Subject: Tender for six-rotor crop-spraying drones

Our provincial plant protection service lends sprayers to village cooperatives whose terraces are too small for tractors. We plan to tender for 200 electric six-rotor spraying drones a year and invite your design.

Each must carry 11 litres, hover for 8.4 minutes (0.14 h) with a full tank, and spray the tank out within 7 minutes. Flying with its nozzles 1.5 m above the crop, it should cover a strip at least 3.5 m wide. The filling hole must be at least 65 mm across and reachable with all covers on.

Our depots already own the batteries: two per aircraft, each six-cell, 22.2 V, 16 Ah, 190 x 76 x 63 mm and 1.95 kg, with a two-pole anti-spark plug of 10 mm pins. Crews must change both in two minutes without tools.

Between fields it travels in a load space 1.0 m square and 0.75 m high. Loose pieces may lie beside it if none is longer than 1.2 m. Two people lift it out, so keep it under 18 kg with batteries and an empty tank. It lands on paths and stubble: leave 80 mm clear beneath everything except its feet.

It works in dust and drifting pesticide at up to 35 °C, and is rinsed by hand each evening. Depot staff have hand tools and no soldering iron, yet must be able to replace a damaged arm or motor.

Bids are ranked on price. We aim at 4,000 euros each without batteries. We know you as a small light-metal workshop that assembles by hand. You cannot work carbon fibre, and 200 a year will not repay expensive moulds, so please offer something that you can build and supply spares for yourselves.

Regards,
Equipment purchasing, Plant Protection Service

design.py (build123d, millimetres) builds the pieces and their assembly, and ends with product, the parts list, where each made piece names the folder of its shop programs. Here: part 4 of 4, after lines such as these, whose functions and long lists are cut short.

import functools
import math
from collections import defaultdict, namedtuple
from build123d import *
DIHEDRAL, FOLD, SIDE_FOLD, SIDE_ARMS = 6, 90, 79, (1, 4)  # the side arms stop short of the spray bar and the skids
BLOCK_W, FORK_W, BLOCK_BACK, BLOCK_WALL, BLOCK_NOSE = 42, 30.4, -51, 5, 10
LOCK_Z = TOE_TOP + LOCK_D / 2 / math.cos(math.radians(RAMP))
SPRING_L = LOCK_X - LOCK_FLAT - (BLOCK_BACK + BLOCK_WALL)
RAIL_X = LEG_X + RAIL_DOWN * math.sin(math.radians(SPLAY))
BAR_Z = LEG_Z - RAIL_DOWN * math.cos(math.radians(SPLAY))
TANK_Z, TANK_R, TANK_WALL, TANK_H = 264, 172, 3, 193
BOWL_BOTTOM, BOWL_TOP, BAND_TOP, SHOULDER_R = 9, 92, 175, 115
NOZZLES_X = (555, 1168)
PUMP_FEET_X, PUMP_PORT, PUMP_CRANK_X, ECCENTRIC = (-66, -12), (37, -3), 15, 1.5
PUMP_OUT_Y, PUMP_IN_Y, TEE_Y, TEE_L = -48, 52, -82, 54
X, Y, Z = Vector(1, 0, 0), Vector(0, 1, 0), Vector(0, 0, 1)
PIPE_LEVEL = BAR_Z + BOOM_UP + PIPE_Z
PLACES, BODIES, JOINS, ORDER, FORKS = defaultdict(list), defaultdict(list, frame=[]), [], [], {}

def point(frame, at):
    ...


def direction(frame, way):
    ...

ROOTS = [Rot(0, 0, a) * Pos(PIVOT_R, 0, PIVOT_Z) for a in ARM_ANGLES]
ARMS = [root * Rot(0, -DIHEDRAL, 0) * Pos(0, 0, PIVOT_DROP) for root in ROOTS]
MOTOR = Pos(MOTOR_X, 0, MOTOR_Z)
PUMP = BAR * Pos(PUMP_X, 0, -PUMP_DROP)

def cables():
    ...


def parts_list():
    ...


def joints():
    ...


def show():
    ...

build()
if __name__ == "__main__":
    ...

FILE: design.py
    product = {
        "name": "Six-rotor crop sprayer, 11 litres",
        "yearly": 200,
        "pieces": parts_list(),
        "bodies": BODIES,
        "joins": JOINS,
        "joints": joints(),
        "loops": [{"between": ["spray bar", "right legs"], "at": [RAIL_X, 0, BAR_Z], "axis": [0, 1, 0]}],
        "stops": [{"joint": f"fold {n}", "at": at, "between": [f"Arm socket-{n}", fork]} for n, fork in FORKS.items() for at in (0, SIDE_FOLD if n in SIDE_ARMS else FOLD)],
        "followers": [{"joint": "pump stroke", "between": ["Pump plunger-1", "Pump armature-1"], "toward": -1}],
        "bends": [["Pump diaphragm-1", "Pump plunger-1"], ["Suction hose-1", "Pump head-1"]],
        "springs": [{"copy": f"Lock spring-{n}", "from": ["frame", point(root, (BLOCK_BACK + BLOCK_WALL, 0, LOCK_Z))], "to": [f"lock {n}", point(root, (BLOCK_BACK + BLOCK_WALL + SPRING_L, 0, LOCK_Z))]} for n, root in enumerate(ROOTS, 1)],
        "drives": [
            *[{"joint": f"rotor {n}", "by": [f"Motor stator-{n}", f"Motor bell-{n}"], "rated": 1.44, "peak": 2.4, "speed": 6300 * 6} for n in range(1, 7)],  # 44 N each in loaded hover, 53 N rated, 89 N at most
            {"joint": "pump", "by": ["Pump motor-1", "Pump armature-1"], "rated": 0.07, "peak": 0.12, "speed": 3000 * 6},  # what 30 W and the converter's limit give
        ],
        "tools": [{"on": "Tank-1", "at": [0, 0, TANK_Z + TANK_H / 2], "payload_kg": 11}],
        "balances": True,
        "cables": cables(),
        "order": ORDER,
        "show": show(),
        "carries": [{"on": ["Tank-1"], "newtons": 108}],
        "spec": {
            "grams": 14000,
            "volts": 44.4, "watts": 4000, "run_hours": 0.14,  # hovering with a full tank
            "flows": [
                {"of": "water", "bar": 0, "in": [0, 0, TANK_Z + BOWL_TOP], "out": point(PUMP, (PUMP_PORT[0], PUMP_IN_Y - 25, PUMP_PORT[1])), "bore": 4},
                *[{"of": "water", "bar": 3, "in": point(PUMP, (PUMP_PORT[0], PUMP_OUT_Y + 5, PUMP_PORT[1])), "out": [side * x, 0, PIPE_LEVEL], "bore": 4} for side in (1, -1) for x in NOZZLES_X],
            ],  # four tips give 1.9 l/min at 2 bar and 2.4 at 3
            "loads": [{"on": "Motor plate-1", "newtons": 89, "way": direction(ARMS[0], Z), "at": point(ARMS[0] * MOTOR, (0, 0, 0))}],  # a rotor at full thrust
        },
    }
